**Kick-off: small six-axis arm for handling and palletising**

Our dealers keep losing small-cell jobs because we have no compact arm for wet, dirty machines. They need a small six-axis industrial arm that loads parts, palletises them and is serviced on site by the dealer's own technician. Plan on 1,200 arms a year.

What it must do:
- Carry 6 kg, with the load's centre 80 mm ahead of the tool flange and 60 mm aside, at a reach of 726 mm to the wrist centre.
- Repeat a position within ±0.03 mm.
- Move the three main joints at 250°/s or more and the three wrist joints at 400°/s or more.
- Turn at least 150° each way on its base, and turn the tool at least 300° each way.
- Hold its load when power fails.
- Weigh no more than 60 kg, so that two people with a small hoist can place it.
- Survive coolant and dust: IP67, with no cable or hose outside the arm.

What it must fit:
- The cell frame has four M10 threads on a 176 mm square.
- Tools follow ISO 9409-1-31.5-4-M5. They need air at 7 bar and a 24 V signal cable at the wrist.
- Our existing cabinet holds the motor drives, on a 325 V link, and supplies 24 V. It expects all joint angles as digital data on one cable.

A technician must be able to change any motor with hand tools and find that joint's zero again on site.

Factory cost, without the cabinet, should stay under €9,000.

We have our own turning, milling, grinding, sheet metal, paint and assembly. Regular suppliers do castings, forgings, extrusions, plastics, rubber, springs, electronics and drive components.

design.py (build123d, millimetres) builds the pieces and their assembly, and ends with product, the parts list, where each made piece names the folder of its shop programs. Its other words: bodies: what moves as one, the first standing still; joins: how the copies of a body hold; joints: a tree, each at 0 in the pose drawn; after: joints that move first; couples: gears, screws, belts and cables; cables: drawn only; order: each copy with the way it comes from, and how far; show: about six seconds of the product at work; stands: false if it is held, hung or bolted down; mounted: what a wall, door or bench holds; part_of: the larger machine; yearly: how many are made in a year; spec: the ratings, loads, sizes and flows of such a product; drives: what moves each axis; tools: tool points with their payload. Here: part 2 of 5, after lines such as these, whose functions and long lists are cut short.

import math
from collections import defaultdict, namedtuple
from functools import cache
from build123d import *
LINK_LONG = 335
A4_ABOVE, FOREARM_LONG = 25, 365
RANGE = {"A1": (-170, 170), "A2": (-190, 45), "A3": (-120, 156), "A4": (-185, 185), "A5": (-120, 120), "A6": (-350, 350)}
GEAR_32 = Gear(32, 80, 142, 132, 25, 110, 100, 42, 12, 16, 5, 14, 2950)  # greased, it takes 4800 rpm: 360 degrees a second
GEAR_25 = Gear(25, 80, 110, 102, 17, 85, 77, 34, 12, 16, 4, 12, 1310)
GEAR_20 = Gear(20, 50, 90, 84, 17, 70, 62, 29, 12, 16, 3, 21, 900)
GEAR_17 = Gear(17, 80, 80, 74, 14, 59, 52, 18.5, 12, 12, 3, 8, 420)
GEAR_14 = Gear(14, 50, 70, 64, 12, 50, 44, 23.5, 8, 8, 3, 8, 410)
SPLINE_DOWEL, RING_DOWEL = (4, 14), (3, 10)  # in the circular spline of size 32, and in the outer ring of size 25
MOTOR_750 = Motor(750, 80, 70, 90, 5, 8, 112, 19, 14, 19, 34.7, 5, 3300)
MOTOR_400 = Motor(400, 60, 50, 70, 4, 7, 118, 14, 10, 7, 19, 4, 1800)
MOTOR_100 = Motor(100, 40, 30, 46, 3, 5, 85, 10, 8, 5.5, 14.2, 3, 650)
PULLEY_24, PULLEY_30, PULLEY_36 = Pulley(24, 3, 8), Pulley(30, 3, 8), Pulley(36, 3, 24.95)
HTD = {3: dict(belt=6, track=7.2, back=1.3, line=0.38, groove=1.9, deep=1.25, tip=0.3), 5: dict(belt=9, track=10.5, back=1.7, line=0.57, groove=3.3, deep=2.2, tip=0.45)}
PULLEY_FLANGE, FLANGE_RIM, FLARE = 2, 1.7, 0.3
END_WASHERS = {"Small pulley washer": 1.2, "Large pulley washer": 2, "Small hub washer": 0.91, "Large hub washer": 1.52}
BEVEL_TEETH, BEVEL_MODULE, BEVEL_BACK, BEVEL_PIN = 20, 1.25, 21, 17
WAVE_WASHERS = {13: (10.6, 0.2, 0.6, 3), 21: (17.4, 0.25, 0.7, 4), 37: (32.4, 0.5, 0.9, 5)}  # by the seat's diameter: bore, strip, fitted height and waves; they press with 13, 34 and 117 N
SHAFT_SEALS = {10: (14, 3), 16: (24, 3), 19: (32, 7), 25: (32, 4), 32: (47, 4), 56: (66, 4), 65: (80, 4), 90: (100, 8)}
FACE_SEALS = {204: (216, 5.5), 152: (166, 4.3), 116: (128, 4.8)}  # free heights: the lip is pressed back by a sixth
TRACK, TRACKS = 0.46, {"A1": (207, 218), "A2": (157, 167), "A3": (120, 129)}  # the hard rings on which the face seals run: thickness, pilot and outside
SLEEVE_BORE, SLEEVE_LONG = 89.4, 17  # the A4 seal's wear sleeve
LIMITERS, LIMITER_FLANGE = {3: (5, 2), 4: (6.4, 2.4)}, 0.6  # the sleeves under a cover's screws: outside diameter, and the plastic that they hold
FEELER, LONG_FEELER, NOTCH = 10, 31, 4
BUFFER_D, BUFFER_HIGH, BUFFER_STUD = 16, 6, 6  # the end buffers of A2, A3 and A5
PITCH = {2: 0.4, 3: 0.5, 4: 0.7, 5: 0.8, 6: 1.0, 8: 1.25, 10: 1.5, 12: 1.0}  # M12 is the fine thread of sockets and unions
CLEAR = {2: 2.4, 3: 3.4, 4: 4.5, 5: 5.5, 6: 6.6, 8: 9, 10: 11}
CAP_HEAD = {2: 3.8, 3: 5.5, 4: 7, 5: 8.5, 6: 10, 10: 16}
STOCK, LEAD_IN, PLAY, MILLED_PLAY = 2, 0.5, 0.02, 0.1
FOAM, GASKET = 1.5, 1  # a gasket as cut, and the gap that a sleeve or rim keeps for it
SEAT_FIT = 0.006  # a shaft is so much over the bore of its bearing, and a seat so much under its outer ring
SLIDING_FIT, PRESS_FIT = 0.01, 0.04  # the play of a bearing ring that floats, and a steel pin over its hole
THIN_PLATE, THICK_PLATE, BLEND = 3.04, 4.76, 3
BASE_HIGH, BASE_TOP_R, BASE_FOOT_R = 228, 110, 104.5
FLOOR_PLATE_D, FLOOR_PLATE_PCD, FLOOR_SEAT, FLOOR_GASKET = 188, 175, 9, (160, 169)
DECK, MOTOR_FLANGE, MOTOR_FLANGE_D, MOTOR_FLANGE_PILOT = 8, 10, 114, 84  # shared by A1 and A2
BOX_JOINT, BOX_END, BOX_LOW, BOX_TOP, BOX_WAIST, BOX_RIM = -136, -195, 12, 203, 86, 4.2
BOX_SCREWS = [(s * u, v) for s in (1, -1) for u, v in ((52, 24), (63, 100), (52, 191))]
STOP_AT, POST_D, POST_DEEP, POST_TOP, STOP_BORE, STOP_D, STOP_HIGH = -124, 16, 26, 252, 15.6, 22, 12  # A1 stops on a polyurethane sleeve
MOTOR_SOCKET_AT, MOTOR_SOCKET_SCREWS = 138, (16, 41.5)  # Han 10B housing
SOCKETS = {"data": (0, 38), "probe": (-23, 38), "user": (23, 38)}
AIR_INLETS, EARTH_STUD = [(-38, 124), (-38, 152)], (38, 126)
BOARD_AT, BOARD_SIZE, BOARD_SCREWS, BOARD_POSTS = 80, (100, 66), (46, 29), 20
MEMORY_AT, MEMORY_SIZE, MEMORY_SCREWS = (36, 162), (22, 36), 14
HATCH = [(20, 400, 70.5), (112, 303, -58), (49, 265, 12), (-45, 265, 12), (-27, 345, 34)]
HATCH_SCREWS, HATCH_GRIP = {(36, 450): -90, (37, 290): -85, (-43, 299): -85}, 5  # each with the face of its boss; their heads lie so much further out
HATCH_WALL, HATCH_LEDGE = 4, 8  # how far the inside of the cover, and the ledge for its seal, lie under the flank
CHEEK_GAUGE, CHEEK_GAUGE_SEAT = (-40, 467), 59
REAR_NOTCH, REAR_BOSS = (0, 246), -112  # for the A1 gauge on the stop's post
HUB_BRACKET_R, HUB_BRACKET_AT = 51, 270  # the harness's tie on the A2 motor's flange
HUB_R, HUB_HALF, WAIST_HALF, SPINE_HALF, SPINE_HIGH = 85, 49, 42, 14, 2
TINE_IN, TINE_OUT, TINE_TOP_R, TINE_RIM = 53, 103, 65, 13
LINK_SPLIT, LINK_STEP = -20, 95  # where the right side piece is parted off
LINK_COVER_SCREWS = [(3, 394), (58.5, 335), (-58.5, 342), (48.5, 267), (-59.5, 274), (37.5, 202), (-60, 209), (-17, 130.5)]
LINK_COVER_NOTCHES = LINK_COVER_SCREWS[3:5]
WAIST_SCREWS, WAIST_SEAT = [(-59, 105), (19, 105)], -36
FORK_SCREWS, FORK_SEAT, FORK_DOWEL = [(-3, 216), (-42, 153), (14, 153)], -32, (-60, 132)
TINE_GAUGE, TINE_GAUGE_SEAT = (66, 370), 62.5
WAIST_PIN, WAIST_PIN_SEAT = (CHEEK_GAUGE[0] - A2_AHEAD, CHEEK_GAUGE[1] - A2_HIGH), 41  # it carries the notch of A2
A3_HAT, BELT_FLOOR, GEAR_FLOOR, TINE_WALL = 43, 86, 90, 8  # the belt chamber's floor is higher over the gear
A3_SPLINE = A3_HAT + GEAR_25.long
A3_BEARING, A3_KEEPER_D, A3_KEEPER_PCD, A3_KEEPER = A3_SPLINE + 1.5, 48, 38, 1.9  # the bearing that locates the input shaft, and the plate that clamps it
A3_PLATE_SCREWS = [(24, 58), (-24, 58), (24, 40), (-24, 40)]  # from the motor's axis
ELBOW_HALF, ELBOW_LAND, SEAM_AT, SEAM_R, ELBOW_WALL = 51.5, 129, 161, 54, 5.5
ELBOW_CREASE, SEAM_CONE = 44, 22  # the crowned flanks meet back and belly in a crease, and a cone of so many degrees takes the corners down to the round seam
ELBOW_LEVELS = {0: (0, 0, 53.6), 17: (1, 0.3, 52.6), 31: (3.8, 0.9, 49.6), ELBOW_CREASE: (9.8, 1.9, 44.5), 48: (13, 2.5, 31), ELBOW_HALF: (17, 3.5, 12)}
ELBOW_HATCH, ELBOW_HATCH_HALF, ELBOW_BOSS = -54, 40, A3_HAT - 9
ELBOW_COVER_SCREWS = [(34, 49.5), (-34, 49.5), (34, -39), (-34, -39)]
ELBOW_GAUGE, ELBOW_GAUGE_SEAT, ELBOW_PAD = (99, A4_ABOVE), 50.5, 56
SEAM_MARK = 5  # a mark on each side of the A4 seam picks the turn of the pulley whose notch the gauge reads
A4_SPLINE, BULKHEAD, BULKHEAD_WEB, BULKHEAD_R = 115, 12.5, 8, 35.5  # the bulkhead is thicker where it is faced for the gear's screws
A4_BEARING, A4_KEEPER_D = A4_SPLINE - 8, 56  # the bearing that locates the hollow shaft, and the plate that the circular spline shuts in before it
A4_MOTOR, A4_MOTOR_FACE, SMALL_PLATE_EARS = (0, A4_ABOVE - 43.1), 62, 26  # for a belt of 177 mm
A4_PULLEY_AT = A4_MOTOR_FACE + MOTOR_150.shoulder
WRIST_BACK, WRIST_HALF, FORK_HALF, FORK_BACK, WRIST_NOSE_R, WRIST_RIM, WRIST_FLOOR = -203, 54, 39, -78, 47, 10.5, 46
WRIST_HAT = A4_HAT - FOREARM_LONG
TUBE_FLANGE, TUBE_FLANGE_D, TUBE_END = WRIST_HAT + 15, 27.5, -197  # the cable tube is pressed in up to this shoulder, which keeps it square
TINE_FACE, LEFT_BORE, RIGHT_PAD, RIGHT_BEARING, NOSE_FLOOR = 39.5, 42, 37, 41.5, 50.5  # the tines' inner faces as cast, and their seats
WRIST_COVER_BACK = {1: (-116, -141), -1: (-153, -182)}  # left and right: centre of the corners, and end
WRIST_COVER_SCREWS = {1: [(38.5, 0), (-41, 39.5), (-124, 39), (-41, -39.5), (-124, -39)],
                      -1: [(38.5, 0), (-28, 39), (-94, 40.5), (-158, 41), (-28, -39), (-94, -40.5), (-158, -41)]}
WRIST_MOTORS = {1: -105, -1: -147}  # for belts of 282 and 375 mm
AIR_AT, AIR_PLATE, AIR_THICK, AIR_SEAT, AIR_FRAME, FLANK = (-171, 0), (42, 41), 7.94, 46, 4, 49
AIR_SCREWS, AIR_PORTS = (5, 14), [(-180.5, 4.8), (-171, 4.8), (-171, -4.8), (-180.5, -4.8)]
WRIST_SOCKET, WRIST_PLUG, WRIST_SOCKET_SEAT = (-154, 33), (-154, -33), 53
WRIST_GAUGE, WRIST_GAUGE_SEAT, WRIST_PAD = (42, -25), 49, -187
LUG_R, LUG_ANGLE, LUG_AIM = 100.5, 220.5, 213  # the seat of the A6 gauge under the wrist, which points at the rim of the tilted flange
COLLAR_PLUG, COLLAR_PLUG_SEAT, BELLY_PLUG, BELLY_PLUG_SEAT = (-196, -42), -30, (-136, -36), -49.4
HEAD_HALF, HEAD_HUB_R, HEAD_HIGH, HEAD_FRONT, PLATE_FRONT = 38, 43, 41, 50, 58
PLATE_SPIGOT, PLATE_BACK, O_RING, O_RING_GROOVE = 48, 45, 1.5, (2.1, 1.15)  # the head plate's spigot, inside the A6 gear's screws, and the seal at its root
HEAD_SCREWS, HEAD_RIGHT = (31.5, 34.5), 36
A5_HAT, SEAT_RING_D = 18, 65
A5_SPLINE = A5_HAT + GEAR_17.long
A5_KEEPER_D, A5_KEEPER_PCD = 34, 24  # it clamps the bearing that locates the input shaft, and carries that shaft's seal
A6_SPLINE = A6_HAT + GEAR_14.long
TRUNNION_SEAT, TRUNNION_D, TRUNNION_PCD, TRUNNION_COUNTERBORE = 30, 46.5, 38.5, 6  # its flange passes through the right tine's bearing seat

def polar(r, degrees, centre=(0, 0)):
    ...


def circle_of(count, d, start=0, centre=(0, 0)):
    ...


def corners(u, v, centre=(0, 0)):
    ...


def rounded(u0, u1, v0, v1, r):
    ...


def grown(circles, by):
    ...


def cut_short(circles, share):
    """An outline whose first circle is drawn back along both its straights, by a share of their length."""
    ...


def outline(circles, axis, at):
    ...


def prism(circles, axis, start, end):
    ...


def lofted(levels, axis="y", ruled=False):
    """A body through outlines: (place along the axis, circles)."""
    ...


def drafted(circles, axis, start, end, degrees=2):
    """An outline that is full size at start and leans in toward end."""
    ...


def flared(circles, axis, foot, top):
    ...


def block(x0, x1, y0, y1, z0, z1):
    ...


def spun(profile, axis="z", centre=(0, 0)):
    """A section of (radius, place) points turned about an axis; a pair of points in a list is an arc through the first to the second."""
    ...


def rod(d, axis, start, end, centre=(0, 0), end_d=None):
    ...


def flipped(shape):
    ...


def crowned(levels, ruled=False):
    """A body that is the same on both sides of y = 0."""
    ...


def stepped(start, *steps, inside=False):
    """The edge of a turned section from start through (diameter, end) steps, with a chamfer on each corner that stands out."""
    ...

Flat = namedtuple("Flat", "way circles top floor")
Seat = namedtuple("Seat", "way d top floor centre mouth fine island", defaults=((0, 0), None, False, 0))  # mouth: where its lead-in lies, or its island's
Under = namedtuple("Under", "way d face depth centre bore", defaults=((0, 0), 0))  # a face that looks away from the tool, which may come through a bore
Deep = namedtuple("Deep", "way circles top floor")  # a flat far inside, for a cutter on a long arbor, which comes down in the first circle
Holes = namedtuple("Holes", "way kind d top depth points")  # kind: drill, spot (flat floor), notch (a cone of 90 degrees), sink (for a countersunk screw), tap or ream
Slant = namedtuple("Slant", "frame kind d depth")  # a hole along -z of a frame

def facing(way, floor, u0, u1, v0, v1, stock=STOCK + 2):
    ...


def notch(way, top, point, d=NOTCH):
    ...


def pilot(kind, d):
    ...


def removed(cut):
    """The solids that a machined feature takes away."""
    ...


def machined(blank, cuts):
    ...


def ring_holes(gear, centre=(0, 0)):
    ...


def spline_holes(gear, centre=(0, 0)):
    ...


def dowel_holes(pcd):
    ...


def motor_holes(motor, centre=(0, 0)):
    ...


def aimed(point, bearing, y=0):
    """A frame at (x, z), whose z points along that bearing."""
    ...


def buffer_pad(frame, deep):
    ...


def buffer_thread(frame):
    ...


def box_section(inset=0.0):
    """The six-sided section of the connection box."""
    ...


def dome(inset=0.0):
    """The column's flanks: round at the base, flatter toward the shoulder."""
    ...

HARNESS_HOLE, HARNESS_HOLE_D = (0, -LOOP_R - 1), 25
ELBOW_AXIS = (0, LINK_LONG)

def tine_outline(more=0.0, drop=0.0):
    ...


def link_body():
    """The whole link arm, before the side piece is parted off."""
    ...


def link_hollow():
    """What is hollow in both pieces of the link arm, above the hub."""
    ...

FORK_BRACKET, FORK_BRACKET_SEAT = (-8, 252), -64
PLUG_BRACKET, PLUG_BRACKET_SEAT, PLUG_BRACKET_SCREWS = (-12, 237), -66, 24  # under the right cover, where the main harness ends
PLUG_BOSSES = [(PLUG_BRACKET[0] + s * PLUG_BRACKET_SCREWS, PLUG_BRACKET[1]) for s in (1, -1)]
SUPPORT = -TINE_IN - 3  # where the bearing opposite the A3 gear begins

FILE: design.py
@cache
def fork_skin():
    return link_body() & drafted(rounded(-150, 150, LINK_STEP - STOCK, 450, 9), "y", LINK_SPLIT + STOCK, -130, 1.2)


@cache
def fork_room():
    with BuildPart() as room:
        add(link_hollow() & block(-150, 150, -130, LINK_SPLIT + 10, LINK_STEP + 7, 450))
        add(drafted(tine_outline(-TINE_RIM - 0.6), "y", -80, -TINE_OUT - 22, 1))
        add([rod(11, "y", -72, -TINE_OUT - 10, p, 12) for p in FORK_SCREWS[1:]])  # lets their heads pass the rim
        add(rod(118, "y", -40, SUPPORT - 14, ELBOW_AXIS), mode=Mode.SUBTRACT)
        add(rod(92, "y", -TINE_IN + 2, -85, ELBOW_AXIS))
        add(drafted([(*FORK_BRACKET, 12), (FORK_BRACKET[0] + 5, FORK_BRACKET[1], 12)], "y", -TINE_IN - 2, FORK_BRACKET_SEAT, 10), mode=Mode.SUBTRACT)
        add([rod(14, "y", -TINE_IN - 2, PLUG_BRACKET_SEAT - 1.5, p, 11) for p in PLUG_BOSSES], mode=Mode.SUBTRACT)
    return room.part


def dowel_slot():
    """The side piece is centred by its bearing; the dowel only keeps it from turning, in a slot that points at the bearing."""
    way = math.degrees(math.atan2(LINK_LONG - FORK_DOWEL[1], -FORK_DOWEL[0]))
    return [(*polar(end, way, FORK_DOWEL), 3.02) for end in (1, -1)]


FORK_CUTS = [
    Flat("+y", rounded(-100, 70, 70, 262, 9), LINK_SPLIT + 4, LINK_SPLIT),
    Flat("+y", rounded(-100, 70, 70, LINK_STEP + 0.5, 9), LINK_SPLIT + 1, -WAIST_HALF - 4),
    Holes("+y", "drill", CLEAR[5], LINK_SPLIT, 17, WAIST_SCREWS),
    Holes("+y", "drill", CLEAR[5], LINK_SPLIT, 13, FORK_SCREWS),
    Flat("+y", dowel_slot(), LINK_SPLIT + 1, LINK_SPLIT - 8),
    Seat("+y", FACE_SEALS[116][0], -TINE_IN + 2, SUPPORT, ELBOW_AXIS, mouth=-TINE_IN),
    Seat("+y", 100, SUPPORT + 1, SUPPORT - 10.5, ELBOW_AXIS, mouth=SUPPORT, fine=True),  # H7, so the outer ring floats: the gear alone locates the elbow
    Flat("-y", rounded(-95, 95, 105, 420, 9), -TINE_OUT - 4, -TINE_OUT),
    Holes("-y", "tap", 4, -TINE_OUT, 10, LINK_COVER_SCREWS),
    Holes("-y", "spot", 10, -WAIST_HALF - 6, WAIST_SEAT + WAIST_HALF + 6, WAIST_SCREWS),
    Holes("-y", "tap", 4, FORK_BRACKET_SEAT, 7, [FORK_BRACKET]),
    Holes("-y", "spot", 14, PLUG_BRACKET_SEAT - 1.5, 1.5, PLUG_BOSSES),
    Holes("-y", "tap", 4, PLUG_BRACKET_SEAT, 6.5, PLUG_BOSSES),
]


def make_link_side_piece():
    return machined(fork_skin() - fork_room(), FORK_CUTS)


def elbow_section(y, inset=0.0):
    """A slice of the housing at y."""
    back, belly, neck = ELBOW_LEVELS[y]
    top, hub = 83.5 - back, 69 - belly
    rise, end = SEAM_R - neck, SEAM_AT + 6
    return grown([(-0.4 * (top - hub), (top - hub) / 2, (top + hub) / 2), (130 + 0.55 * rise, -110, -81 - 0.9 * rise), (end + 6, A4_ABOVE - neck + 7, 7), (end, A4_ABOVE + neck - 7, 7)], -inset)


@cache
def elbow_body(inset=0.0):
    flank = lofted([(y, elbow_section(y, inset)) for y in ELBOW_LEVELS if y >= ELBOW_CREASE])
    return crowned([(y, elbow_section(y, inset)) for y in ELBOW_LEVELS if y <= ELBOW_CREASE]).fuse(flank, flipped(flank))


FOREARM = (0, A4_ABOVE)


@cache
def elbow_skin():
    end, cone = SEAM_AT + STOCK, SEAM_AT - 2
    with BuildPart() as skin:
        add(elbow_body() & rod(2 * (SEAM_R - 0.3 + (cone + 100) * math.tan(math.radians(SEAM_CONE))), "x", -100, cone, FOREARM, 2 * (SEAM_R - 0.3)))
        add(spun([(0, SEAM_AT - 20), (ELBOW_HALF - 1, SEAM_AT - 20), (SEAM_R, SEAM_AT - 4), (SEAM_R, end), (0, end + 2)], "x", FOREARM))
        add([rod(ELBOW_LAND + 1, "y", s * (ELBOW_HALF - 3), s * (ELBOW_HALF + STOCK), end_d=ELBOW_LAND) for s in (1, -1)])
        add(rod(88, "y", -50, SUPPORT - 10 - STOCK, end_d=86))
        add(flared(rounded(ELBOW_PAD - 9, ELBOW_PAD + 9, -14, 14, 6), "z", 78, 86))
    return skin.part


@cache
def elbow_room():
    wall = A4_SPLINE - BULKHEAD_WEB
    with BuildPart() as room:
        add(elbow_body(ELBOW_WALL) & block(ELBOW_HATCH + 10, wall, -ELBOW_HALF + ELBOW_WALL + 1, ELBOW_HALF - ELBOW_WALL - 1, -100, 100))
        add([rod(GEAR_25.ring + 12, "y", ELBOW_BOSS, 60), rod(28, "y", ELBOW_BOSS - 2, 60)], mode=Mode.SUBTRACT)
        add([prism([(s * SMALL_PLATE_EARS, A4_MOTOR[1], 6), (s * 50, A4_MOTOR[1] - 10, 10)], "x", A4_PLATE + 1.5, 84) for s in (1, -1)], mode=Mode.SUBTRACT)
        add([rod(13, "x", A4_PLATE - 1.5, A4_PLATE + 4, p) for p in A4_PLATE_SCREWS], mode=Mode.SUBTRACT)
        add(rod(2 * BULKHEAD_R, "x", A4_SPLINE - BULKHEAD - 1.5, wall + 1, FOREARM), mode=Mode.SUBTRACT)
        add(prism(rounded(-33.4, 33.4, -43, 59, 24), "x", -105, -30))  # the screws of the A4 gear go straight in through this hatch
        add(spun([(0, -40), (34, -40), (34, -68), (33, -92), (0, -93)], "y"))
        add(spun([(0, 90), (14, 90), (14, A4_SPLINE + STOCK), (33, A4_SPLINE + STOCK), (33, A4_SPLINE + 8), (44.5, A4_SPLINE + 8), (44.5, 170), (43.5, 192), (0, 193)], "x", FOREARM))
    return room.part


A4_PLATE, ELBOW_BRACKET = A4_MOTOR_FACE + THIN_PLATE, (-8, 21)
ELBOW_FACE = ELBOW_HALF + 0.1
A4_PLATE_SCREWS = [(s * SMALL_PLATE_EARS, A4_MOTOR[1]) for s in (1, -1)]
ELBOW_CUTS = [
    Seat("+y", ELBOW_LAND + 4, ELBOW_HALF + 4, ELBOW_FACE + TRACK),
    Seat("+y", ELBOW_LAND + 28, ELBOW_HALF + 1, ELBOW_FACE, island=TRACKS["A3"][0]),
    Seat("+y", GEAR_25.ring + MILLED_PLAY, ELBOW_HALF + 1, A3_HAT, mouth=ELBOW_FACE + TRACK),
    Seat("+y", 21 + SLIDING_FIT, A3_HAT + 1, A3_HAT - 5.5 - WAVE_WASHERS[21][2], mouth=A3_HAT, fine=True),
    Seat("+y", 17, A3_HAT - 5, A3_HAT - 7),
    Holes("+y", "tap", 4, A3_HAT, 12.6, ring_holes(GEAR_25)),
    Holes("+y", "ream", RING_DOWEL[0], A3_HAT, RING_DOWEL[1] / 2, dowel_holes(GEAR_25.ring_pcd)),
    Holes("+y", "spot", 12, ELBOW_HALF, ELBOW_HALF - ELBOW_GAUGE_SEAT, [ELBOW_GAUGE]),
    Holes("+y", "tap", 6, ELBOW_GAUGE_SEAT, 8, [ELBOW_GAUGE]),
    notch("+y", ELBOW_HALF, (TINE_GAUGE[0], TINE_GAUGE[1] - LINK_LONG)),
    notch("+y", SEAM_R, (SEAM_AT - SEAM_MARK, A4_ABOVE), 3),
    Seat("-y", 100, SUPPORT - 14, SUPPORT - 10),
    Seat("-y", 120, SUPPORT - 11, SUPPORT, mouth=SUPPORT - 10, island=80 + SEAT_FIT),
    Seat("-y", ELBOW_LAND + 4, SUPPORT - 1, -ELBOW_FACE - TRACK, island=84),
    Seat("-y", ELBOW_LAND + 28, -ELBOW_HALF - 1, -ELBOW_FACE, island=TRACKS["A3"][0]),
    Holes("-y", "tap", 4, ELBOW_BOSS, 5.6, [ELBOW_BRACKET]),  # blind, since the A3 gear's grease lies behind it
    facing("+x", SEAM_AT, -75, 75, -50, 100, 6),
    Seat("+x", 100, SEAM_AT + 1, SEAM_AT - 8, FOREARM, mouth=SEAM_AT, fine=True),
    Seat("+x", GEAR_20.ring + 2, SEAM_AT - 7, A4_SPLINE + 6, FOREARM),
    Seat("+x", GEAR_20.spline, A4_SPLINE + 7, A4_SPLINE, FOREARM, mouth=A4_SPLINE + 6, fine=True),
    Seat("+x", A4_KEEPER_D + 0.4, A4_SPLINE + 1, A4_BEARING + 7, FOREARM),
    Seat("+x", 37 - SEAT_FIT, A4_BEARING + 8, A4_BEARING, FOREARM, mouth=A4_BEARING + 7, fine=True),
    Seat("+x", SHAFT_SEALS[25][0], A4_BEARING + 1, A4_SPLINE - BULKHEAD - 2, FOREARM, mouth=A4_BEARING, fine=True),
    Holes("+x", "drill", CLEAR[3], A4_SPLINE, BULKHEAD + 1.6, spline_holes(GEAR_20, FOREARM)),
    Flat("-x", rounded(-ELBOW_HATCH_HALF, ELBOW_HATCH_HALF, -80, 95, 9), -86, ELBOW_HATCH),
    Holes("-x", "tap", 3, ELBOW_HATCH, 7.5, ELBOW_COVER_SCREWS),
    Deep("-x", [(0, 12, 25), (14, -11, 25), (-14, -11, 25)], A4_PLATE - 3, A4_PLATE),
    Deep("-x", [(*FOREARM, BULKHEAD_R + 1)], A4_SPLINE - BULKHEAD - 3, A4_SPLINE - BULKHEAD),
    Holes("-x", "tap", 3, A4_PLATE, 8, A4_PLATE_SCREWS),
    Holes("+z", "tap", 4, 86, 5.5, [(ELBOW_PAD, 9), (ELBOW_PAD, -9)]),
]


def make_elbow_housing():
    return machined(elbow_skin() - elbow_room(), ELBOW_CUTS)


def wrist_outline(inset=0.0):
    return [(0, 0, WRIST_NOSE_R - inset), (-260, 0, 57 - inset)]


def wrist_cover_outline(side, inset=0.0):
    corner, end = WRIST_COVER_BACK[side]
    high = 46.4 if side > 0 else 47.2
    return grown([(0, 0, WRIST_NOSE_R - 3.3), (corner, high - 22, 22), (end + 46, 0, 46), (corner, 22 - high, 22)], -inset)


def belt_chamber(side, inset=0.0):
    """Its rim is thinner behind the motor, where no screw stands."""
    return [(u, v, r + 2 * (k == 2)) for k, (u, v, r) in enumerate(wrist_cover_outline(side, WRIST_RIM + inset))]


def chamber_floors(side, inset=0.0):
    """On the right the floor is higher round the nose, whose seat holds a seal and a bearing."""
    chamber = belt_chamber(side, inset)
    return [(chamber, WRIST_FLOOR)] if side > 0 else [(chamber, NOSE_FLOOR), (cut_short(belt_chamber(side, 1.5 * inset), 0.45), WRIST_FLOOR)]


def wrist_body(inset=0.0, half=WRIST_HALF + STOCK):
    collar = [(0, WRIST_BACK - STOCK - 2), (SEAM_R - inset, WRIST_BACK - STOCK), (SEAM_R + 3 - inset, -190), (SEAM_R + 9 - inset, -180), (SEAM_R + 24 - inset, -166), (SEAM_R + 24 - inset, 60), (0, 60)]
    return crowned([(0, wrist_outline(inset)), (half * 0.55, wrist_outline(inset + 1.2)), (half, wrist_outline(inset + 3.4))]) & spun(collar, "x")


LUG = aimed(polar(LUG_R, LUG_ANGLE), LUG_AIM)
# The head's flat underside or top meets a buffer 2 degrees beyond each end of A5
A5_STOP = RANGE["A5"][1] + 2
A5_BUFFERS = [Rot(0, s * A5_STOP, 0) * aimed((42, -s * (HEAD_HIGH + 0.4 + BUFFER_HIGH)), s * 90) for s in (1, -1)]


def wrist_gap():
    return prism(rounded(FORK_BACK, 80, -TINE_FACE, TINE_FACE, 8), "z", -70, 70)

def flank_relief():
    """Behind the left cover the flank lies lower, and the air plate's frame and the two bosses stand out of it."""
    top = WRIST_HALF + 6
    frame = rounded(AIR_AT[0] - AIR_PLATE[0] / 2, AIR_AT[0] + AIR_PLATE[0] / 2, -AIR_PLATE[1] / 2, AIR_PLATE[1] / 2, 3)
    standing = [drafted(grown(circles, more), "y", FLANK - 1, top + 1, 8) for circles, more in (
        (wrist_cover_outline(1), 3), (frame, AIR_FRAME + 1), ([(*WRIST_SOCKET, 12)], 2), ([(*WRIST_PLUG, 12)], 2))]
    return drafted(rounded(-192, -118, -70, 70, 5), "y", top, FLANK, 20).cut(*standing)


@cache
def wrist_skin():
    with BuildPart() as skin:
        add(wrist_body())
        add([wrist_gap(), flank_relief()], mode=Mode.SUBTRACT)
        add([rod(SEAT_RING_D + 4, "y", TINE_FACE + 1, FORK_HALF - 1, end_d=SEAT_RING_D + 2), rod(60, "y", -TINE_FACE - 1, -RIGHT_PAD, end_d=56)])
        add([buffer_pad(frame, 19) for frame in A5_BUFFERS])
        add(spun([(0, WRIST_BACK), (GEAR_20.ring / 2 + 2, WRIST_BACK), (GEAR_20.ring / 2 + 2, WRIST_HAT - 2.5), (0, WRIST_HAT - 4.5)], "x"))
        add(flared(rounded(WRIST_PAD - 7.5, WRIST_PAD + 7.5, -13.5, 13.5, 6.5), "z", 50, 58))
        add(lofted([(-46, rounded(-116, FORK_BACK - 1, -15, 15, 9)), (-55, rounded(-97, FORK_BACK - 2, -7, 7, 5))], "z", True))
        add(LUG * prism([(0, 0, 8), (24, 0, 9)], "z", -7, 0))
        add(drafted([(*WRIST_GAUGE, 8), (30, -18, 11)], "y", TINE_FACE, WRIST_GAUGE_SEAT + 1, 5))
    return skin.part


@cache
def wrist_room():
    with BuildPart() as room:
        add(wrist_body(5, WRIST_FLOOR - 5.5) & block(WRIST_BACK + 5, FORK_BACK - 5.5, -60, 60, -60, 60))
        add(rod(68, "x", WRIST_BACK - 1, WRIST_BACK + 6, end_d=76))
        add([rod(12, "y", -40, -14, COLLAR_PLUG), rod(12, "z", -55, -38, BELLY_PLUG), rod(34, "x", WRIST_BACK - 2, TUBE_END, end_d=28)], mode=Mode.SUBTRACT)
        for side, x in WRIST_MOTORS.items():
            add(prism(rounded(x - 20, x + 20, -19, 19, 8), "y", side * 30, side * 80))
    return room.part


def wrist_side_cuts(side):
    way, x = "+y" if side > 0 else "-y", WRIST_MOTORS[side]
    return [Flat(way, rounded(-215, 70, -75, 75, 9), side * (WRIST_HALF + 4), side * WRIST_HALF),
            *[Flat(way, circles, side * (WRIST_HALF + 1), side * floor) for circles, floor in chamber_floors(side)],
            Flat(way, rounded(x - 21.2, x + 21.2, -21, 21, 5.5), side * (WRIST_FLOOR + 1), side * (WRIST_FLOOR - 7)),
            Holes(way, "tap", 3, side * WRIST_HALF, 7.5, WRIST_COVER_SCREWS[side]),
            Holes(way, "tap", 3, side * WRIST_FLOOR, 7, [(x, s * SMALL_PLATE_EARS) for s in (1, -1)])]


LEFT_SEAT = Seat("+y", LEFT_BORE, WRIST_FLOOR + 1, FORK_HALF - 2, mouth=WRIST_FLOOR, fine=True)
WRIST_CUTS = [
    *wrist_side_cuts(1),
    LEFT_SEAT,
    Under("+y", SEAT_RING_D + 6, FORK_HALF, 3, bore=LEFT_BORE),
    Holes("+y", "drill", CLEAR[3], WRIST_FLOOR, 9, spline_holes(GEAR_17)),
    Flat("+y", rounded(AIR_AT[0] - 21.5, AIR_AT[0] + 21.5, -21, 21, 3.5), WRIST_HALF + 1, AIR_SEAT),
    Flat("+y", rounded(-189, -153, -10, 10, 3.5), AIR_SEAT + 1, WRIST_FLOOR - 7),  # the A6 motor's plugs are reached here
    Holes("+y", "tap", 3, AIR_SEAT, 7, corners(*AIR_SCREWS, AIR_AT)),
    Holes("+y", "spot", 21, WRIST_HALF, WRIST_HALF - WRIST_SOCKET_SEAT, [WRIST_SOCKET, WRIST_PLUG]),
    Holes("+y", "tap", 12, WRIST_SOCKET_SEAT, 16.5, [WRIST_SOCKET, WRIST_PLUG]),
    Holes("+y", "spot", 11, WRIST_HALF, WRIST_HALF - WRIST_GAUGE_SEAT, [WRIST_GAUGE]),
    Holes("+y", "tap", 6, WRIST_GAUGE_SEAT, 11.5, [WRIST_GAUGE]),
    notch("+y", WRIST_HALF, (WRIST_BACK + SEAM_MARK, 0), 3),
    *wrist_side_cuts(-1),
    Flat("-y", rounded(WRIST_MOTORS[1] - 28, WRIST_MOTORS[1] - 2, -16, 16, 5.5), -WRIST_FLOOR - 1, 7 - WRIST_FLOOR),  # and the A5 motor's here
    Holes("-y", "drill", pilot("tap", 3), -WRIST_HALF, WRIST_HALF - TINE_FACE + 0.5, WRIST_COVER_SCREWS[-1][1::3]),  # these two go through the tine, outside the gasket's window
    Seat("-y", 47 + SLIDING_FIT, -NOSE_FLOOR - 1, 1 - RIGHT_PAD, mouth=-NOSE_FLOOR, fine=True),
    Holes("-y", "spot", 8, -42, 42 + COLLAR_PLUG_SEAT, [COLLAR_PLUG]),
    Holes("-y", "tap", 4, COLLAR_PLUG_SEAT, 7.5, [COLLAR_PLUG]),
    Holes("+z", "tap", 4, 58, 5, [(WRIST_PAD, 8), (WRIST_PAD, -8)]),
    Holes("-z", "spot", 8, -52, 52 + BELLY_PLUG_SEAT, [BELLY_PLUG]),
    Holes("-z", "tap", 4, BELLY_PLUG_SEAT, 12.5, [BELLY_PLUG]),
    Seat("-x", 110, WRIST_HAT - 5, WRIST_HAT - 1),
    Seat("-x", 120, WRIST_HAT - 2, WRIST_HAT, island=GEAR_20.spline + 3 - PLAY),
    Seat("-x", 128, WRIST_HAT - 1, WRIST_BACK, mouth=WRIST_HAT, island=SLEEVE_BORE + PRESS_FIT),
    Seat("-x", 37 + SLIDING_FIT, WRIST_HAT - 2, WRIST_HAT + 8 + WAVE_WASHERS[37][2], mouth=WRIST_HAT - 1, fine=True),
    Seat("-x", SHAFT_SEALS[25][0], WRIST_HAT + 8, WRIST_HAT + 13, fine=True),
    Seat("-x", TUBE_FLANGE_D + 0.5, WRIST_HAT + 12, TUBE_FLANGE),
    Seat("-x", 20, TUBE_FLANGE - 1, TUBE_END + 1, mouth=TUBE_FLANGE, fine=True),
    Holes("-x", "tap", 3, WRIST_HAT, 9, ring_holes(GEAR_20)),
    Slant(LUG, "tap", 6, 9),
    *[buffer_thread(frame) for frame in A5_BUFFERS],
]


def make_wrist_body():
    return machined(wrist_skin() - wrist_room(), WRIST_CUTS)


@cache
def head_skin():
    half = HEAD_HALF + STOCK
    with BuildPart() as skin:
        add(spun([(0, -half), (HEAD_HUB_R - 0.4, -half), (HEAD_HUB_R + 0.6, 0), (HEAD_HUB_R - 0.4, half), (0, half)], "y"))
        side = lambda y, less: rounded(2, HEAD_FRONT + STOCK + 0.6 - 0.035 * y, less - HEAD_HIGH, HEAD_HIGH - less, 2)
        add(crowned([(y, side(y, less)) for y, less in ((0, -0.4), (HEAD_HALF - 7, 0.3), (HEAD_HALF - 2, 2), (half - 0.5, 6))], True))
    return skin.part


@cache
def head_room():
    with BuildPart() as room:
        add(rod(24, "y", -15, -62, end_d=22))
        chamber = lambda less: grown([(0, 0, 34), (30, 25, 8), (30, -25, 8)], -less)
        add(lofted([(-22, chamber(4)), (-18, chamber(0)), (4.5, chamber(0)), (8.5, chamber(4))], "y", True))
        add(spun([(0, 3), (8, 3), (8, 10.5), (11.6, 10.5), (11.6, PLATE_BACK + 1), (PLATE_SPIGOT / 2 - STOCK, PLATE_BACK + 1), (PLATE_SPIGOT / 2 - STOCK, HEAD_FRONT + 24), (0, HEAD_FRONT + 24)], "x"))
    return room.part


def head_pocket():
    return rod(GEAR_17.ring - 4, "y", HEAD_HALF + STOCK + 1, A5_HAT + STOCK, end_d=GEAR_17.ring - 6)


A5_RING_SCREWS = ring_holes(GEAR_17)[1:-1]  # the two other holes lie over the A6 shaft's bore
HEAD_CUTS = [
    facing("+y", HEAD_HALF, -65, 75, -65, 65),
    Seat("+y", GEAR_17.ring, HEAD_HALF + 1, A5_HAT, mouth=HEAD_HALF, fine=True),
    Seat("+y", 13 + SLIDING_FIT, A5_HAT + 1, A5_HAT - 5.5 - WAVE_WASHERS[13][2], mouth=A5_HAT, fine=True),
    Holes("+y", "tap", 3, A5_HAT, 6.8, A5_RING_SCREWS),
    notch("+y", HEAD_HALF, WRIST_GAUGE),
    facing("-y", -HEAD_HALF, -65, 75, -65, 65),
    Flat("-y", rounded(-60, 31, -60, 60, 9), -HEAD_HALF - 1, -HEAD_RIGHT),
    Seat("-y", TRUNNION_D + 0.5, -HEAD_RIGHT - 1, -TRUNNION_SEAT),
    Seat("-y", 28, -TRUNNION_SEAT - 1, -20, mouth=-TRUNNION_SEAT, fine=True),
    Holes("-y", "tap", 3, -TRUNNION_SEAT, 9.5, circle_of(4, TRUNNION_PCD, 45)),
    facing("+x", HEAD_FRONT, -62, 62, -62, 62),
    Seat("+x", PLATE_SPIGOT + 2 * O_RING_GROOVE[0], HEAD_FRONT + 1, HEAD_FRONT - O_RING_GROOVE[1]),
    Seat("+x", PLATE_SPIGOT, HEAD_FRONT, PLATE_BACK - 0.5, mouth=HEAD_FRONT - O_RING_GROOVE[1], fine=True),
    Holes("+x", "spot", 6.5, HEAD_FRONT, 3.5, ring_holes(GEAR_14)),  # for the screws' heads; the face is a closed ring round them
    Seat("+x", 27.6, PLATE_BACK, 8.5),
    Seat("+x", 21.2, 9, 7),
    Holes("+x", "tap", 4, HEAD_FRONT, 9.5, corners(*HEAD_SCREWS)),
]


def make_head():
    return machined(head_skin() - head_room() - head_pocket(), HEAD_CUTS)


# ---------------------------------------------------------------- moulded covers: a skin less a room and the wells of the screws
COVER_WALL, COVER_BLEND = 2.6, 4
Cover = namedtuple("Cover", "skin room wells")


def well(axis, point, size, face, seat, top):
    """The hole for a screw's sleeve from the cover's face, and the well for its head from seat on."""
    r, wide = LIMITERS[size][0] / 2, CAP_HEAD[size] / 2 + 0.7
    return spun([(0, face), (r, face), (r, seat), (wide, seat), (wide + abs(top - seat) * 0.03, top), (0, top)], axis, point)


def boss(axis, point, size, face, top):
    d = CAP_HEAD[size] + 5.4
    return rod(d, axis, face, top, point, end_d=d + abs(top - face) * 0.07)


def lid(rim, y, skirt, high, inset, crown, size, screws, seat):
    """A cover on the face y: a short skirt, a chamfer, and a top that is crowned by crown(wall) and blends into it."""
    slope = inset / (high - skirt)
    shape = lambda wall, low: lofted([(y - low, grown(rim, -wall + 0.05 * low)), (y + skirt - wall * 0.2 * skirt, grown(rim, -wall - 0.1)),
                                      (y + high + 4 - wall * 0.4, grown(rim, -wall - inset - 4 * slope))], "y", True) & crown(wall)
    room = shape(COVER_WALL, 1).cut(*[boss("y", p, size, y - 2, y + 30) for p in screws])
    skin = shape(0, 0)
    return Cover(fillet(skin.faces().sort_by(Axis.Y)[-1].edges(), COVER_BLEND), room, [well("y", p, size, y - 2, seat, y + 30) for p in screws])


def moulded(cover):
    with BuildPart() as piece:
        add(cover.skin)
        add(cover.room, mode=Mode.SUBTRACT)
        add(cover.wells, mode=Mode.SUBTRACT)
    return piece.part


LINK_COVER_FACE, LINK_COVER_SEAT, LINK_COVER_TOP = TINE_OUT + GASKET, TINE_OUT + GASKET + LIMITERS[4][1], 118
WRIST_COVER_FACE, WRIST_COVER_SEAT, WRIST_COVER_TOP = WRIST_HALF + GASKET, WRIST_HALF + GASKET + LIMITERS[3][1], 67


@cache
def link_cover():
    crown = lambda wall: rod(2 * (420 - wall), "z", 100, 430, (-6, LINK_COVER_TOP - 420))
    cover = lid(tine_outline(), LINK_COVER_FACE, 2, 11.5, 13.5, crown, 4, LINK_COVER_SCREWS, LINK_COVER_SEAT)
    wide = [(u + math.copysign(4, u), v + 2) for u, v in LINK_COVER_NOTCHES]
    return Cover(cover.skin, cover.room.cut(*[rod(26, "y", LINK_COVER_FACE - 2, 130, p, 28) for p in wide]),
                 cover.wells + [rod(21, "y", LINK_COVER_SEAT, 130, p, 23) for p in wide])


def make_left_link_cover():
    return moulded(link_cover())


def make_right_link_cover():
    return flipped(make_left_link_cover())


@cache
def wrist_cover(side):
    """Drawn on the left; the right cover is then mirrored."""
    crown = lambda wall: rod(2 * (160 - wall), "x", -200, 60, (WRIST_COVER_TOP - 160, 0))
    return lid(wrist_cover_outline(side), WRIST_COVER_FACE, 1, 8.5, 11.5, crown, 3, WRIST_COVER_SCREWS[side], WRIST_COVER_SEAT)


def make_left_wrist_cover():
    return moulded(wrist_cover(1))


def make_right_wrist_cover():
    return flipped(moulded(wrist_cover(-1)))


ELBOW_COVER_FACE, ELBOW_COVER_SEAT = ELBOW_HATCH - GASKET, ELBOW_HATCH - GASKET - LIMITERS[3][1]


@cache
def elbow_cover():
    band = lambda wall, low: drafted(rounded(wall - ELBOW_HATCH_HALF + 0.6, ELBOW_HATCH_HALF - 0.6 - wall, -90, 100, 5), "x", ELBOW_COVER_FACE + low, -95, 1.5)
    room = (elbow_body(COVER_WALL + 0.2) & band(COVER_WALL, 1)).cut(*[boss("x", p, 3, ELBOW_HATCH + 2, -95) for p in ELBOW_COVER_SCREWS])
    return Cover(elbow_body() & band(0, 0), room, [well("x", p, 3, ELBOW_HATCH + 1, ELBOW_COVER_SEAT, -95) for p in ELBOW_COVER_SCREWS])


def make_elbow_cover():
    return moulded(elbow_cover())


# The column's cover has only three screws, so it is cast in aluminium, stiff enough to keep its seal squeezed between them. Its bosses stand on those of the cheek.
BOSS_GASKET, SPRUE_PAD, SPRUE_PAD_D, SPRUE_PAD_FACE = 9.5, (10, 355), 22, -102  # it is poured through a pad on its inside


def hatch_plan(inset=0.7):
    return drafted(grown(HATCH, -inset + 0.5), "y", -82, -118, 1.2)


def hatch_bosses():
    return [rod(14, "y", face + 1.5, -116, p, 16.5) for p, face in HATCH_SCREWS.items()] + [rod(SPRUE_PAD_D, "y", SPRUE_PAD_FACE + 1.5, -107, SPRUE_PAD, SPRUE_PAD_D + 8)]


@cache
def hatch_blank():
    with BuildPart() as blank:
        add(dome() & hatch_plan())
        add(dome(HATCH_WALL).cut(*hatch_bosses()), mode=Mode.SUBTRACT)
        add([rod(7, "y", face - HATCH_GRIP - 1.5, -116, p, 9) for p, face in HATCH_SCREWS.items()], mode=Mode.SUBTRACT)
    return blank.part


HATCH_CUTS = [Seat("+y", SPRUE_PAD_D + 6, SPRUE_PAD_FACE + 2, SPRUE_PAD_FACE, SPRUE_PAD)] + [cut for p, face in HATCH_SCREWS.items() for cut in (
    Holes("+y", "spot", 15, face + 1.5, 1.5, [p]),
    Holes("+y", "spot", BOSS_GASKET, face, GASKET, [p]),
    Holes("+y", "drill", CLEAR[5], face - GASKET, HATCH_GRIP - GASKET + 0.5, [p]),
    Holes("-y", "spot", 10, -106, 106 + face - HATCH_GRIP, [p]))]


def make_column_cover():
    return machined(hatch_blank(), HATCH_CUTS)


def seal_band():
    return prism(grown(HATCH, -1.2), "y", -70, -118) - prism(grown(HATCH, -6.4), "y", -69, -119)


def make_column_cover_seal():
    with BuildPart() as seal:
        add(dome(HATCH_WALL - 1) & seal_band())
        add(dome(HATCH_LEDGE + 1), mode=Mode.SUBTRACT)
    return seal.part


# ---------------------------------------------------------------- flat pieces: an outline, windows and holes (u, v, diameter)
Plate = namedtuple("Plate", "outline thick holes windows cuts", defaults=((), (), ()))


def holes_at(points, d):
    return [(u, v, d) for u, v in points]


def slot(u, v, d, du=0.0, dv=0.0):
    return [(u + du, v + dv, d / 2), (u - du, v - dv, d / 2)]


def flat_piece(plate):
    with BuildPart() as piece:
        extrude(Face(outline(plate.outline, "z", 0)), plate.thick, dir=(0, 0, 1))
        for window in plate.windows:
            extrude(Face(outline(window, "z", 0)), plate.thick, dir=(0, 0, 1), mode=Mode.SUBTRACT)
        for u, v, d in plate.holes:
            with Locations((u, v, plate.thick / 2)):
                Cylinder(d / 2, plate.thick, mode=Mode.SUBTRACT)
        for cut in plate.cuts:
            add(removed(cut), mode=Mode.SUBTRACT)
    return piece.part


def motor_plate(motor, outer, thick, slots):
    return Plate(outer, thick, [(0, 0, motor.spigot + 0.3)], slots, [Holes("+z", "tap", motor.screw, thick, thick + 2 * PITCH[motor.screw] + 0.2, motor_holes(motor))])


def cover_gasket(outer, window, screws, size):
    """It goes all round the sleeve of each screw."""
    return Plate(outer, FOAM, holes_at(screws, LIMITERS[size][0] + 0.2), [window])


def wrist_gasket(side):
    return cover_gasket(wrist_cover_outline(side, 0.1), belt_chamber(side, 1.6), WRIST_COVER_SCREWS[side], 3)


MEMORY_POSTS = [(MEMORY_AT[0], MEMORY_AT[1] + s * MEMORY_SCREWS) for s in (1, -1)]
BOARD_POINTS = corners(*BOARD_SCREWS, (0, BOARD_AT))
SOCKET_POINTS = corners(*MOTOR_SOCKET_SCREWS, (0, MOTOR_SOCKET_AT))
PLATES = {
    "Floor plate": Plate([(0, 0, FLOOR_PLATE_D / 2)], THICK_PLATE, holes_at(circle_of(6, FLOOR_PLATE_PCD, 30), CLEAR[4])),
    "Connector plate": Plate(box_section(2.2), THICK_PLATE, holes_at(BOX_SCREWS, CLEAR[5]), [rounded(-17.5, 17.5, MOTOR_SOCKET_AT - 33, MOTOR_SOCKET_AT + 33, 3)],
                             [Holes("+z", "tap", d, THICK_PLATE, THICK_PLATE + 2 * PITCH[d] + 0.2, points) for d, points in (
                                 (3, BOARD_POINTS + MEMORY_POSTS), (4, SOCKET_POINTS), (5, [EARTH_STUD]), (12, [*SOCKETS.values(), *AIR_INLETS]))]),
    "A3 motor plate": motor_plate(MOTOR_400, [(u, v + 1, 7) for u, v in A3_PLATE_SCREWS[:2]] + [(*p, 4.6) for p in motor_holes(MOTOR_400)[2:]], THICK_PLATE,
                                  [slot(u, v, CLEAR[4], dv=1.5) for u, v in A3_PLATE_SCREWS]),
    "Small motor plate": motor_plate(MOTOR_100, [(SMALL_PLATE_EARS, 0, 5.6), (16, 16.2, 4.4), (-16, 16.2, 4.4), (-SMALL_PLATE_EARS, 0, 5.6), (-16, -16.2, 4.4), (16, -16.2, 4.4)], THIN_PLATE,
                                  [slot(s * SMALL_PLATE_EARS, 0, CLEAR[3], dv=1) for s in (1, -1)]),
    "Air plate": Plate(rounded(-AIR_PLATE[0] / 2, AIR_PLATE[0] / 2, -AIR_PLATE[1] / 2, AIR_PLATE[1] / 2, 3), AIR_THICK, [], [],
                       [Holes("+z", "drill", CLEAR[3], AIR_THICK, AIR_THICK + 1, corners(*AIR_SCREWS)),
                        Holes("+z", "tap", 5, AIR_THICK, AIR_THICK + 2, [(u - AIR_AT[0], v) for u, v in AIR_PORTS])]),
    "Small hub washer": Plate([(0, 0, 6)], END_WASHERS["Small hub washer"], [(0, 0, CLEAR[3])]),
    "Large hub washer": Plate([(0, 0, 11)], END_WASHERS["Large hub washer"], [(0, 0, CLEAR[5])]),
    **{f"{axis} track ring": Plate([(0, 0, outer / 2)], TRACK, [(0, 0, pilot_d + 0.2)]) for axis, (pilot_d, outer) in TRACKS.items()},
    "Boss gasket": Plate([(0, 0, BOSS_GASKET / 2 - 0.1)], FOAM, [(0, 0, 5.2)]),
    "A3 bearing keeper": Plate([(0, 0, A3_KEEPER_D / 2)], A3_KEEPER, [(0, 0, 23.6)], [], [Holes("+z", "sink", 3, A3_KEEPER, A3_KEEPER + 0.5, circle_of(4, A3_KEEPER_PCD, 45))]),
    "A4 bearing keeper": Plate([(0, 0, A4_KEEPER_D / 2)], 0.91, [(0, 0, 33.6)]),
    "Floor gasket": Plate([(0, 0, FLOOR_GASKET[1] / 2 - 0.2)], FOAM, [(0, 0, FLOOR_GASKET[0])]),
    "Box gasket": Plate(box_section(BOX_RIM + 0.2), FOAM, holes_at(BOX_SCREWS, 5.4), [[(29, 34, 11), (45, 52, 10), (45, 112, 10), (34, 180, 11), (-34, 180, 11), (-45, 112, 10), (-45, 52, 10), (-29, 34, 11)]]),
    "Column gasket": Plate([(-88, -56, 5), (0, 0, 109.2), (88, -56, 5)], FOAM, [(*HARNESS_HOLE, HARNESS_HOLE_D + 1)]),
    "Link gasket": cover_gasket(tine_outline(-0.1), tine_outline(-TINE_RIM - 1), LINK_COVER_SCREWS, 4),
    "Elbow gasket": cover_gasket([(33, 50.5, 6), (0, -4.4, 69.6), (-33, 50.5, 6), (-33, -41, 6), (0, 68.6, 119.5), (33, -41, 6)], rounded(-31, 31, -41, 56, 24), ELBOW_COVER_SCREWS, 3),
    "Left wrist gasket": wrist_gasket(1),
    "Right wrist gasket": wrist_gasket(-1),
}


def make_floor_plate():
    return flat_piece(PLATES["Floor plate"])


def make_connector_plate():
    return flat_piece(PLATES["Connector plate"])


def make_a3_motor_plate():
    return flat_piece(PLATES["A3 motor plate"])


def make_small_motor_plate():
    return flat_piece(PLATES["Small motor plate"])


def make_air_plate():
    return flat_piece(PLATES["Air plate"])


def make_small_hub_washer():
    return flat_piece(PLATES["Small hub washer"])


def make_large_hub_washer():
    return flat_piece(PLATES["Large hub washer"])


def make_a3_bearing_keeper():
    return flat_piece(PLATES["A3 bearing keeper"])


def make_a4_bearing_keeper():
    return flat_piece(PLATES["A4 bearing keeper"])


def make_a1_track_ring():
    return flat_piece(PLATES["A1 track ring"])


def make_a2_track_ring():
    return flat_piece(PLATES["A2 track ring"])


def make_a3_track_ring():
    return flat_piece(PLATES["A3 track ring"])


def make_boss_gasket():
    return flat_piece(PLATES["Boss gasket"])


def make_floor_gasket():
    return flat_piece(PLATES["Floor gasket"])


def make_box_gasket():
    return flat_piece(PLATES["Box gasket"])


def make_column_gasket():
    return flat_piece(PLATES["Column gasket"])


def make_link_gasket():
    return flat_piece(PLATES["Link gasket"])


def make_elbow_gasket():
    return flat_piece(PLATES["Elbow gasket"])


def make_left_wrist_gasket():
    return flat_piece(PLATES["Left wrist gasket"])


def make_right_wrist_gasket():
    return flat_piece(PLATES["Right wrist gasket"])


# Bent brackets. The foot lies on z = 0 with its holes at x = 0; the upright's outer face is at x = foot, and its holes and windows are given in y and z.
Bracket = namedtuple("Bracket", "wide heel foot high sheet bend screws holes windows cuts", defaults=((), (), ()))
BRACKET_TIES = (12, 28)
CABLE_BRACKET = Bracket(16, 6, 15, 36, 1.52, 1.5, [0], [(0, z, 5) for z in BRACKET_TIES])
# The main harness ends in two panel sockets and an air union; the forearm's loom is plugged into them. Each: its place across the bracket, and its width.
COUPLINGS, COUPLING_AT, COUPLING_DEEP, COUPLING_SCREWS, UNION_AT = {"power": (-5, 26), "signal": (23, 22)}, 20.5, 14, 11, -28
COUPLING_BRACKET = Bracket(76, 6, 49, 36, THIN_PLATE, 3, [PLUG_BRACKET_SCREWS, -PLUG_BRACKET_SCREWS], [],
                           [rounded(y - wide / 2 - 0.2, y + wide / 2 + 0.2, COUPLING_AT - COUPLING_DEEP / 2 - 0.2, COUPLING_AT + COUPLING_DEEP / 2 + 0.2, 1) for y, wide in COUPLINGS.values()])
COUPLING_BRACKET = COUPLING_BRACKET._replace(cuts=[Holes("+x", "tap", d, COUPLING_BRACKET.foot, THIN_PLATE + 2 * PITCH[d] + 0.2, points) for d, points in (
    (3, [(y, COUPLING_AT + s * COUPLING_SCREWS) for y, _ in COUPLINGS.values() for s in (1, -1)]), (12, [(UNION_AT, COUPLING_AT)]))])


def bent_piece(b):
    t, x = b.sheet, b.foot
    with BuildPart() as bracket:
        with BuildSketch(Plane.XZ) as side:
            Polygon((-b.heel, 0), (x, 0), (x, b.high), (x - t, b.high), (x - t, t), (-b.heel, t), align=None)
            fillet(side.vertices().sort_by_distance((x, 0, 0))[0], b.bend + t)
            fillet(side.vertices().sort_by_distance((x - t - 1, t + 1, 0))[0], b.bend)
        extrude(amount=b.wide / 2, both=True)
        with Locations(*[(0, y) for y in b.screws]):
            Cylinder(CLEAR[4] / 2, 4 * t, mode=Mode.SUBTRACT)
        for circles in [[(y, z, d / 2)] for y, z, d in b.holes] + list(b.windows):
            add(prism(circles, "x", x - t - 1, x + 1), mode=Mode.SUBTRACT)
        for cut in b.cuts:
            add(removed(cut), mode=Mode.SUBTRACT)
    return bracket.part


def make_cable_bracket():
    return bent_piece(CABLE_BRACKET)


def make_coupling_bracket():
    return bent_piece(COUPLING_BRACKET)


BOARD_THICK, BOARD_CORNER = 1.6, 2


def board_plate(size, screws):
    return Plate(rounded(-size[0] / 2, size[0] / 2, -size[1] / 2, size[1] / 2, BOARD_CORNER), BOARD_THICK, holes_at(screws, 3.2))


def make_converter_board():
    return flat_piece(board_plate(BOARD_SIZE, corners(*BOARD_SCREWS)))


def make_memory_board():
    return flat_piece(board_plate(MEMORY_SIZE, [(0, MEMORY_SCREWS), (0, -MEMORY_SCREWS)]))


# ---------------------------------------------------------------- turned pieces: the outer and inner edge of the section, along z
Turned = namedtuple("Turned", "outer inner cuts", defaults=(None, ()))
Keyseat = namedtuple("Keyseat", "d start end")  # on the +x side
Keyway = namedtuple("Keyway", "d")
Grooves = namedtuple("Grooves", "pulley")
Rim = namedtuple("Rim", "circles top floor")  # an outline that is milled all round


def bore_steps(start, *steps):
    return stepped(start, *steps, inside=True)


def pulley_d(pulley):
    return pulley.teeth * pulley.pitch / math.pi - 2 * HTD[pulley.pitch]["line"]


def pulley_long(pulley):
    return PULLEY_FLANGE + HTD[pulley.pitch]["track"]


def belt_edge(pulley):
    """Where the belt begins, when it runs in the middle of its track."""
    return (PULLEY_FLANGE + pulley_long(pulley) - HTD[pulley.pitch]["belt"]) / 2


def pulley_edge(p, hub=0):
    r = pulley_d(p) / 2
    return [(r + FLANGE_RIM, -hub), (r + FLANGE_RIM, PULLEY_FLANGE - FLARE), (r + 0.3, PULLEY_FLANGE), (r, PULLEY_FLANGE), (r, pulley_long(p))]


def pulley(p):
    return Turned(pulley_edge(p), bore_steps(0, (p.bore, pulley_long(p))), [Grooves(p), Keyway(p.bore)])


def pulley_washer(name, p, screw):
    """The second flange of the motor's pulley, flared like the first; on the driven pulley, which needs none, it only clamps."""
    r, thick = pulley_d(p) / 2, END_WASHERS[name]
    rim = math.ceil(2 * (r + FLANGE_RIM)) / 2
    return Turned([(r + 0.3, 0), (rim, FLARE), (rim, thick)], [(CLEAR[screw] / 2, 0), (CLEAR[screw] / 2, thick)])


def end_thread(size, end, depth):
    return Holes("+z", "tap", size, end, depth, [(0, 0)])


PULLEY_AT = WRIST_FLOOR + MOTOR_100.shoulder
SHAFT_END = WRIST_FLOOR + MOTOR_100.tip
A3_PULLEY_AT, A3_SHAFT_END = BELT_FLOOR + MOTOR_400.shoulder, BELT_FLOOR + MOTOR_400.tip
INNER_BEARING, OUTER_BEARING = BEVEL_BACK, WRIST_FLOOR - 5  # of both mitre gears' shafts, from the wrist centre
A6_SHAFT_END = A6_SPLINE - 1.3

# Of the screws in a size 32 circular spline, half lie beside the motor and hold its flange too; the others stay in when the motor is changed.
FLANGE_SCREWS = [p for p in spline_holes(GEAR_32) if max(map(abs, p)) > MOTOR_750.square / 2 + 5]
DECK_SCREWS = [p for p in spline_holes(GEAR_32) if p not in FLANGE_SCREWS]
FLANGE_SKIRT = A6_SPLINE - 2.5
# Pulley 36 faces the A4 motor's pulley. It is pressed on the hollow shaft up to a lip, and its hub carries the notch of A4.
PULLEY_36_AT, PULLEY_LIP = A4_PULLEY_AT + PULLEY_FLANGE + pulley_long(PULLEY_36), 1.5
A4_SHAFT_END, A4_NOTCH = A4_PULLEY_AT + PULLEY_FLANGE + PULLEY_LIP, PULLEY_36_AT - ELBOW_GAUGE[0]
PULLEY_36_HUB = A4_NOTCH - 2.5  # 1 short of the bulkhead's face
POST_SEAT = REAR_BOSS - FEELER - 0.5 - STOP_AT  # the flat for the A1 gauge, from the post's axis
RETAINER, PIN_TOP = (A5_SPLINE + 0.3, WRIST_FLOOR + 2), CHEEK_GAUGE_SEAT - FEELER - 0.5
A5_KEEPER_SCREWS, A5_KEEPER_BORE = circle_of(3, A5_KEEPER_PCD), SHAFT_SEALS[10][0]
MITRE_PIN = Holes("+x", "ream", 2, 4, 9, [(0, BEVEL_PIN)])
TURNED = {
    "Motor flange": Turned(stepped(0, (MOTOR_FLANGE_D, MOTOR_FLANGE), (MOTOR_FLANGE_PILOT - PLAY, MOTOR_FLANGE + 6)), bore_steps(0, (MOTOR_750.spigot, 3.5), (24, 9), (32, MOTOR_FLANGE + 6)),
                           [Holes("-z", "spot", 9.5, 0, 5.5, FLANGE_SCREWS), Holes("-z", "drill", CLEAR[5], 5.5, MOTOR_FLANGE - 5, FLANGE_SCREWS),
                            Holes("-z", "spot", 9.5, 0, MOTOR_FLANGE + 0.3, DECK_SCREWS), Holes("-z", "tap", 5, 0, MOTOR_FLANGE + 1.8, motor_holes(MOTOR_750)),
                            Holes("-z", "tap", 4, 0, 6, [polar(HUB_BRACKET_R, -HUB_BRACKET_AT)])]),
    "A3 input shaft": Turned(stepped(A3_HAT - 5.5, (12 + SEAT_FIT, A3_HAT - 0.5), (14.5, A3_SPLINE - 12), (12 + SEAT_FIT, A3_BEARING + 8), (12 - PLAY, A3_SHAFT_END)), None,
                             [end_thread(4, A3_SHAFT_END, 8), Keyseat(12, A3_SPLINE - 11, A3_SPLINE - 1), Keyseat(12, A3_PULLEY_AT + 1, A3_PULLEY_AT + 11)]),
    "A3 spacer": Turned(stepped(A3_BEARING + 8, (16, A3_PULLEY_AT)), [(6.02, A3_BEARING + 8), (6.02, A3_PULLEY_AT)]),  # it bears the pulley's clamp, and is the seal's track
    "A5 input shaft": Turned(stepped(A5_HAT - 5.5, (6 + SEAT_FIT, A5_HAT + 1), (8 - PLAY, A5_SPLINE - 1), (10, OUTER_BEARING), (8 + SEAT_FIT, WRIST_FLOOR + 0.5), (8 - PLAY, SHAFT_END)), None,
                             [end_thread(3, SHAFT_END, 6), Keyseat(8, A5_SPLINE - 8.5, A5_SPLINE - 2.5), Keyseat(8, PULLEY_AT + 0.3, PULLEY_AT + 8.3)]),
    "A6 cross shaft": Turned(stepped(10, (8 + SEAT_FIT, INNER_BEARING + 5), (10, OUTER_BEARING), (8 + SEAT_FIT, WRIST_FLOOR + 0.5), (8 - PLAY, SHAFT_END)), None,
                             [end_thread(3, SHAFT_END, 6), Keyseat(8, PULLEY_AT + 0.3, PULLEY_AT + 8.3), MITRE_PIN]),
    "A6 input shaft": Turned(stepped(10, (8 + SEAT_FIT, INNER_BEARING + 5), (10, OUTER_BEARING), (8 + SEAT_FIT, WRIST_FLOOR + 0.5), (8 - PLAY, A6_SHAFT_END)), None,
                             [end_thread(3, A6_SHAFT_END, 6), Keyseat(8, A6_SHAFT_END - 7, A6_SHAFT_END - 1), MITRE_PIN]),
    "Spacer": Turned([(5.25, 0), (5.25, MOTOR_100.shoulder)], [(4.05, 0), (4.05, MOTOR_100.shoulder)]),
    "Trunnion": Turned(stepped(INNER_BEARING, (28 - PLAY, TRUNNION_SEAT), (TRUNNION_D, HEAD_RIGHT), (32, RIGHT_BEARING), (30 + SEAT_FIT, NOSE_FLOOR)),  # its bearing is pressed on up to the shoulder and floats in the tine: the gear alone locates the head
                       bore_steps(INNER_BEARING, (16 - SEAT_FIT, INNER_BEARING + 5), (14, OUTER_BEARING), (16 - SEAT_FIT, NOSE_FLOOR)),
                       [Holes("+z", "spot", TRUNNION_COUNTERBORE, HEAD_RIGHT, 3.2, circle_of(4, TRUNNION_PCD, 45)), Holes("+z", "drill", CLEAR[3], HEAD_RIGHT - 3.2, 3.3, circle_of(4, TRUNNION_PCD, 45))]),
    # The retainer's spigot passes the left tine and enters the seat ring, which holds the circular spline: so the A5 gear is centred on its shaft's bearing.
    "A5 seat ring": Turned(stepped(A5_SPLINE - 3, (SEAT_RING_D, FORK_HALF)), bore_steps(A5_SPLINE - 3, (GEAR_17.spline, A5_SPLINE), (LEFT_BORE, FORK_HALF)),
                           [Holes("-z", "drill", CLEAR[3], A5_SPLINE, FORK_HALF - A5_SPLINE + 0.1, spline_holes(GEAR_17))]),
    "Bearing retainer": Turned(stepped(RETAINER[0], (LEFT_BORE - PLAY, WRIST_FLOOR), (60, RETAINER[1])),
                               bore_steps(RETAINER[0], (A5_KEEPER_D, OUTER_BEARING), (16 - SEAT_FIT, WRIST_FLOOR), (13.5, RETAINER[1])),
                               [Holes("+z", "drill", CLEAR[3], RETAINER[1], RETAINER[1] - WRIST_FLOOR + 0.1, spline_holes(GEAR_17)),
                                Holes("-z", "tap", 3, OUTER_BEARING, 4.6, A5_KEEPER_SCREWS)]),
    "A5 bearing keeper": Turned(stepped(RETAINER[0], (A5_KEEPER_D - PLAY, OUTER_BEARING)),  # its bore has a lead-in for the seal only, so that its whole face bears on the outer ring
                                [*bore_steps(RETAINER[0], (A5_KEEPER_BORE, OUTER_BEARING))[:2], (A5_KEEPER_BORE / 2, OUTER_BEARING)],
                                [Holes("-z", "sink", 3, RETAINER[0], OUTER_BEARING - RETAINER[0] + 0.5, A5_KEEPER_SCREWS)]),
    "Stop post": Turned(stepped(BASE_HIGH - POST_DEEP, (POST_D + PRESS_FIT, POST_TOP)), None,
                        [Flat("-x", rounded(-20, 20, BASE_HIGH + STOP_HIGH + 0.5, POST_TOP + 9, 7), -POST_D, POST_SEAT), Holes("-x", "tap", 6, POST_SEAT, 8.5, [REAR_NOTCH])]),
    "Reference pin": Turned(stepped(WAIST_PIN_SEAT - 8, (6 + PRESS_FIT / 2, WAIST_PIN_SEAT), (8, PIN_TOP)), None, [notch("+z", PIN_TOP, (0, 0))]),
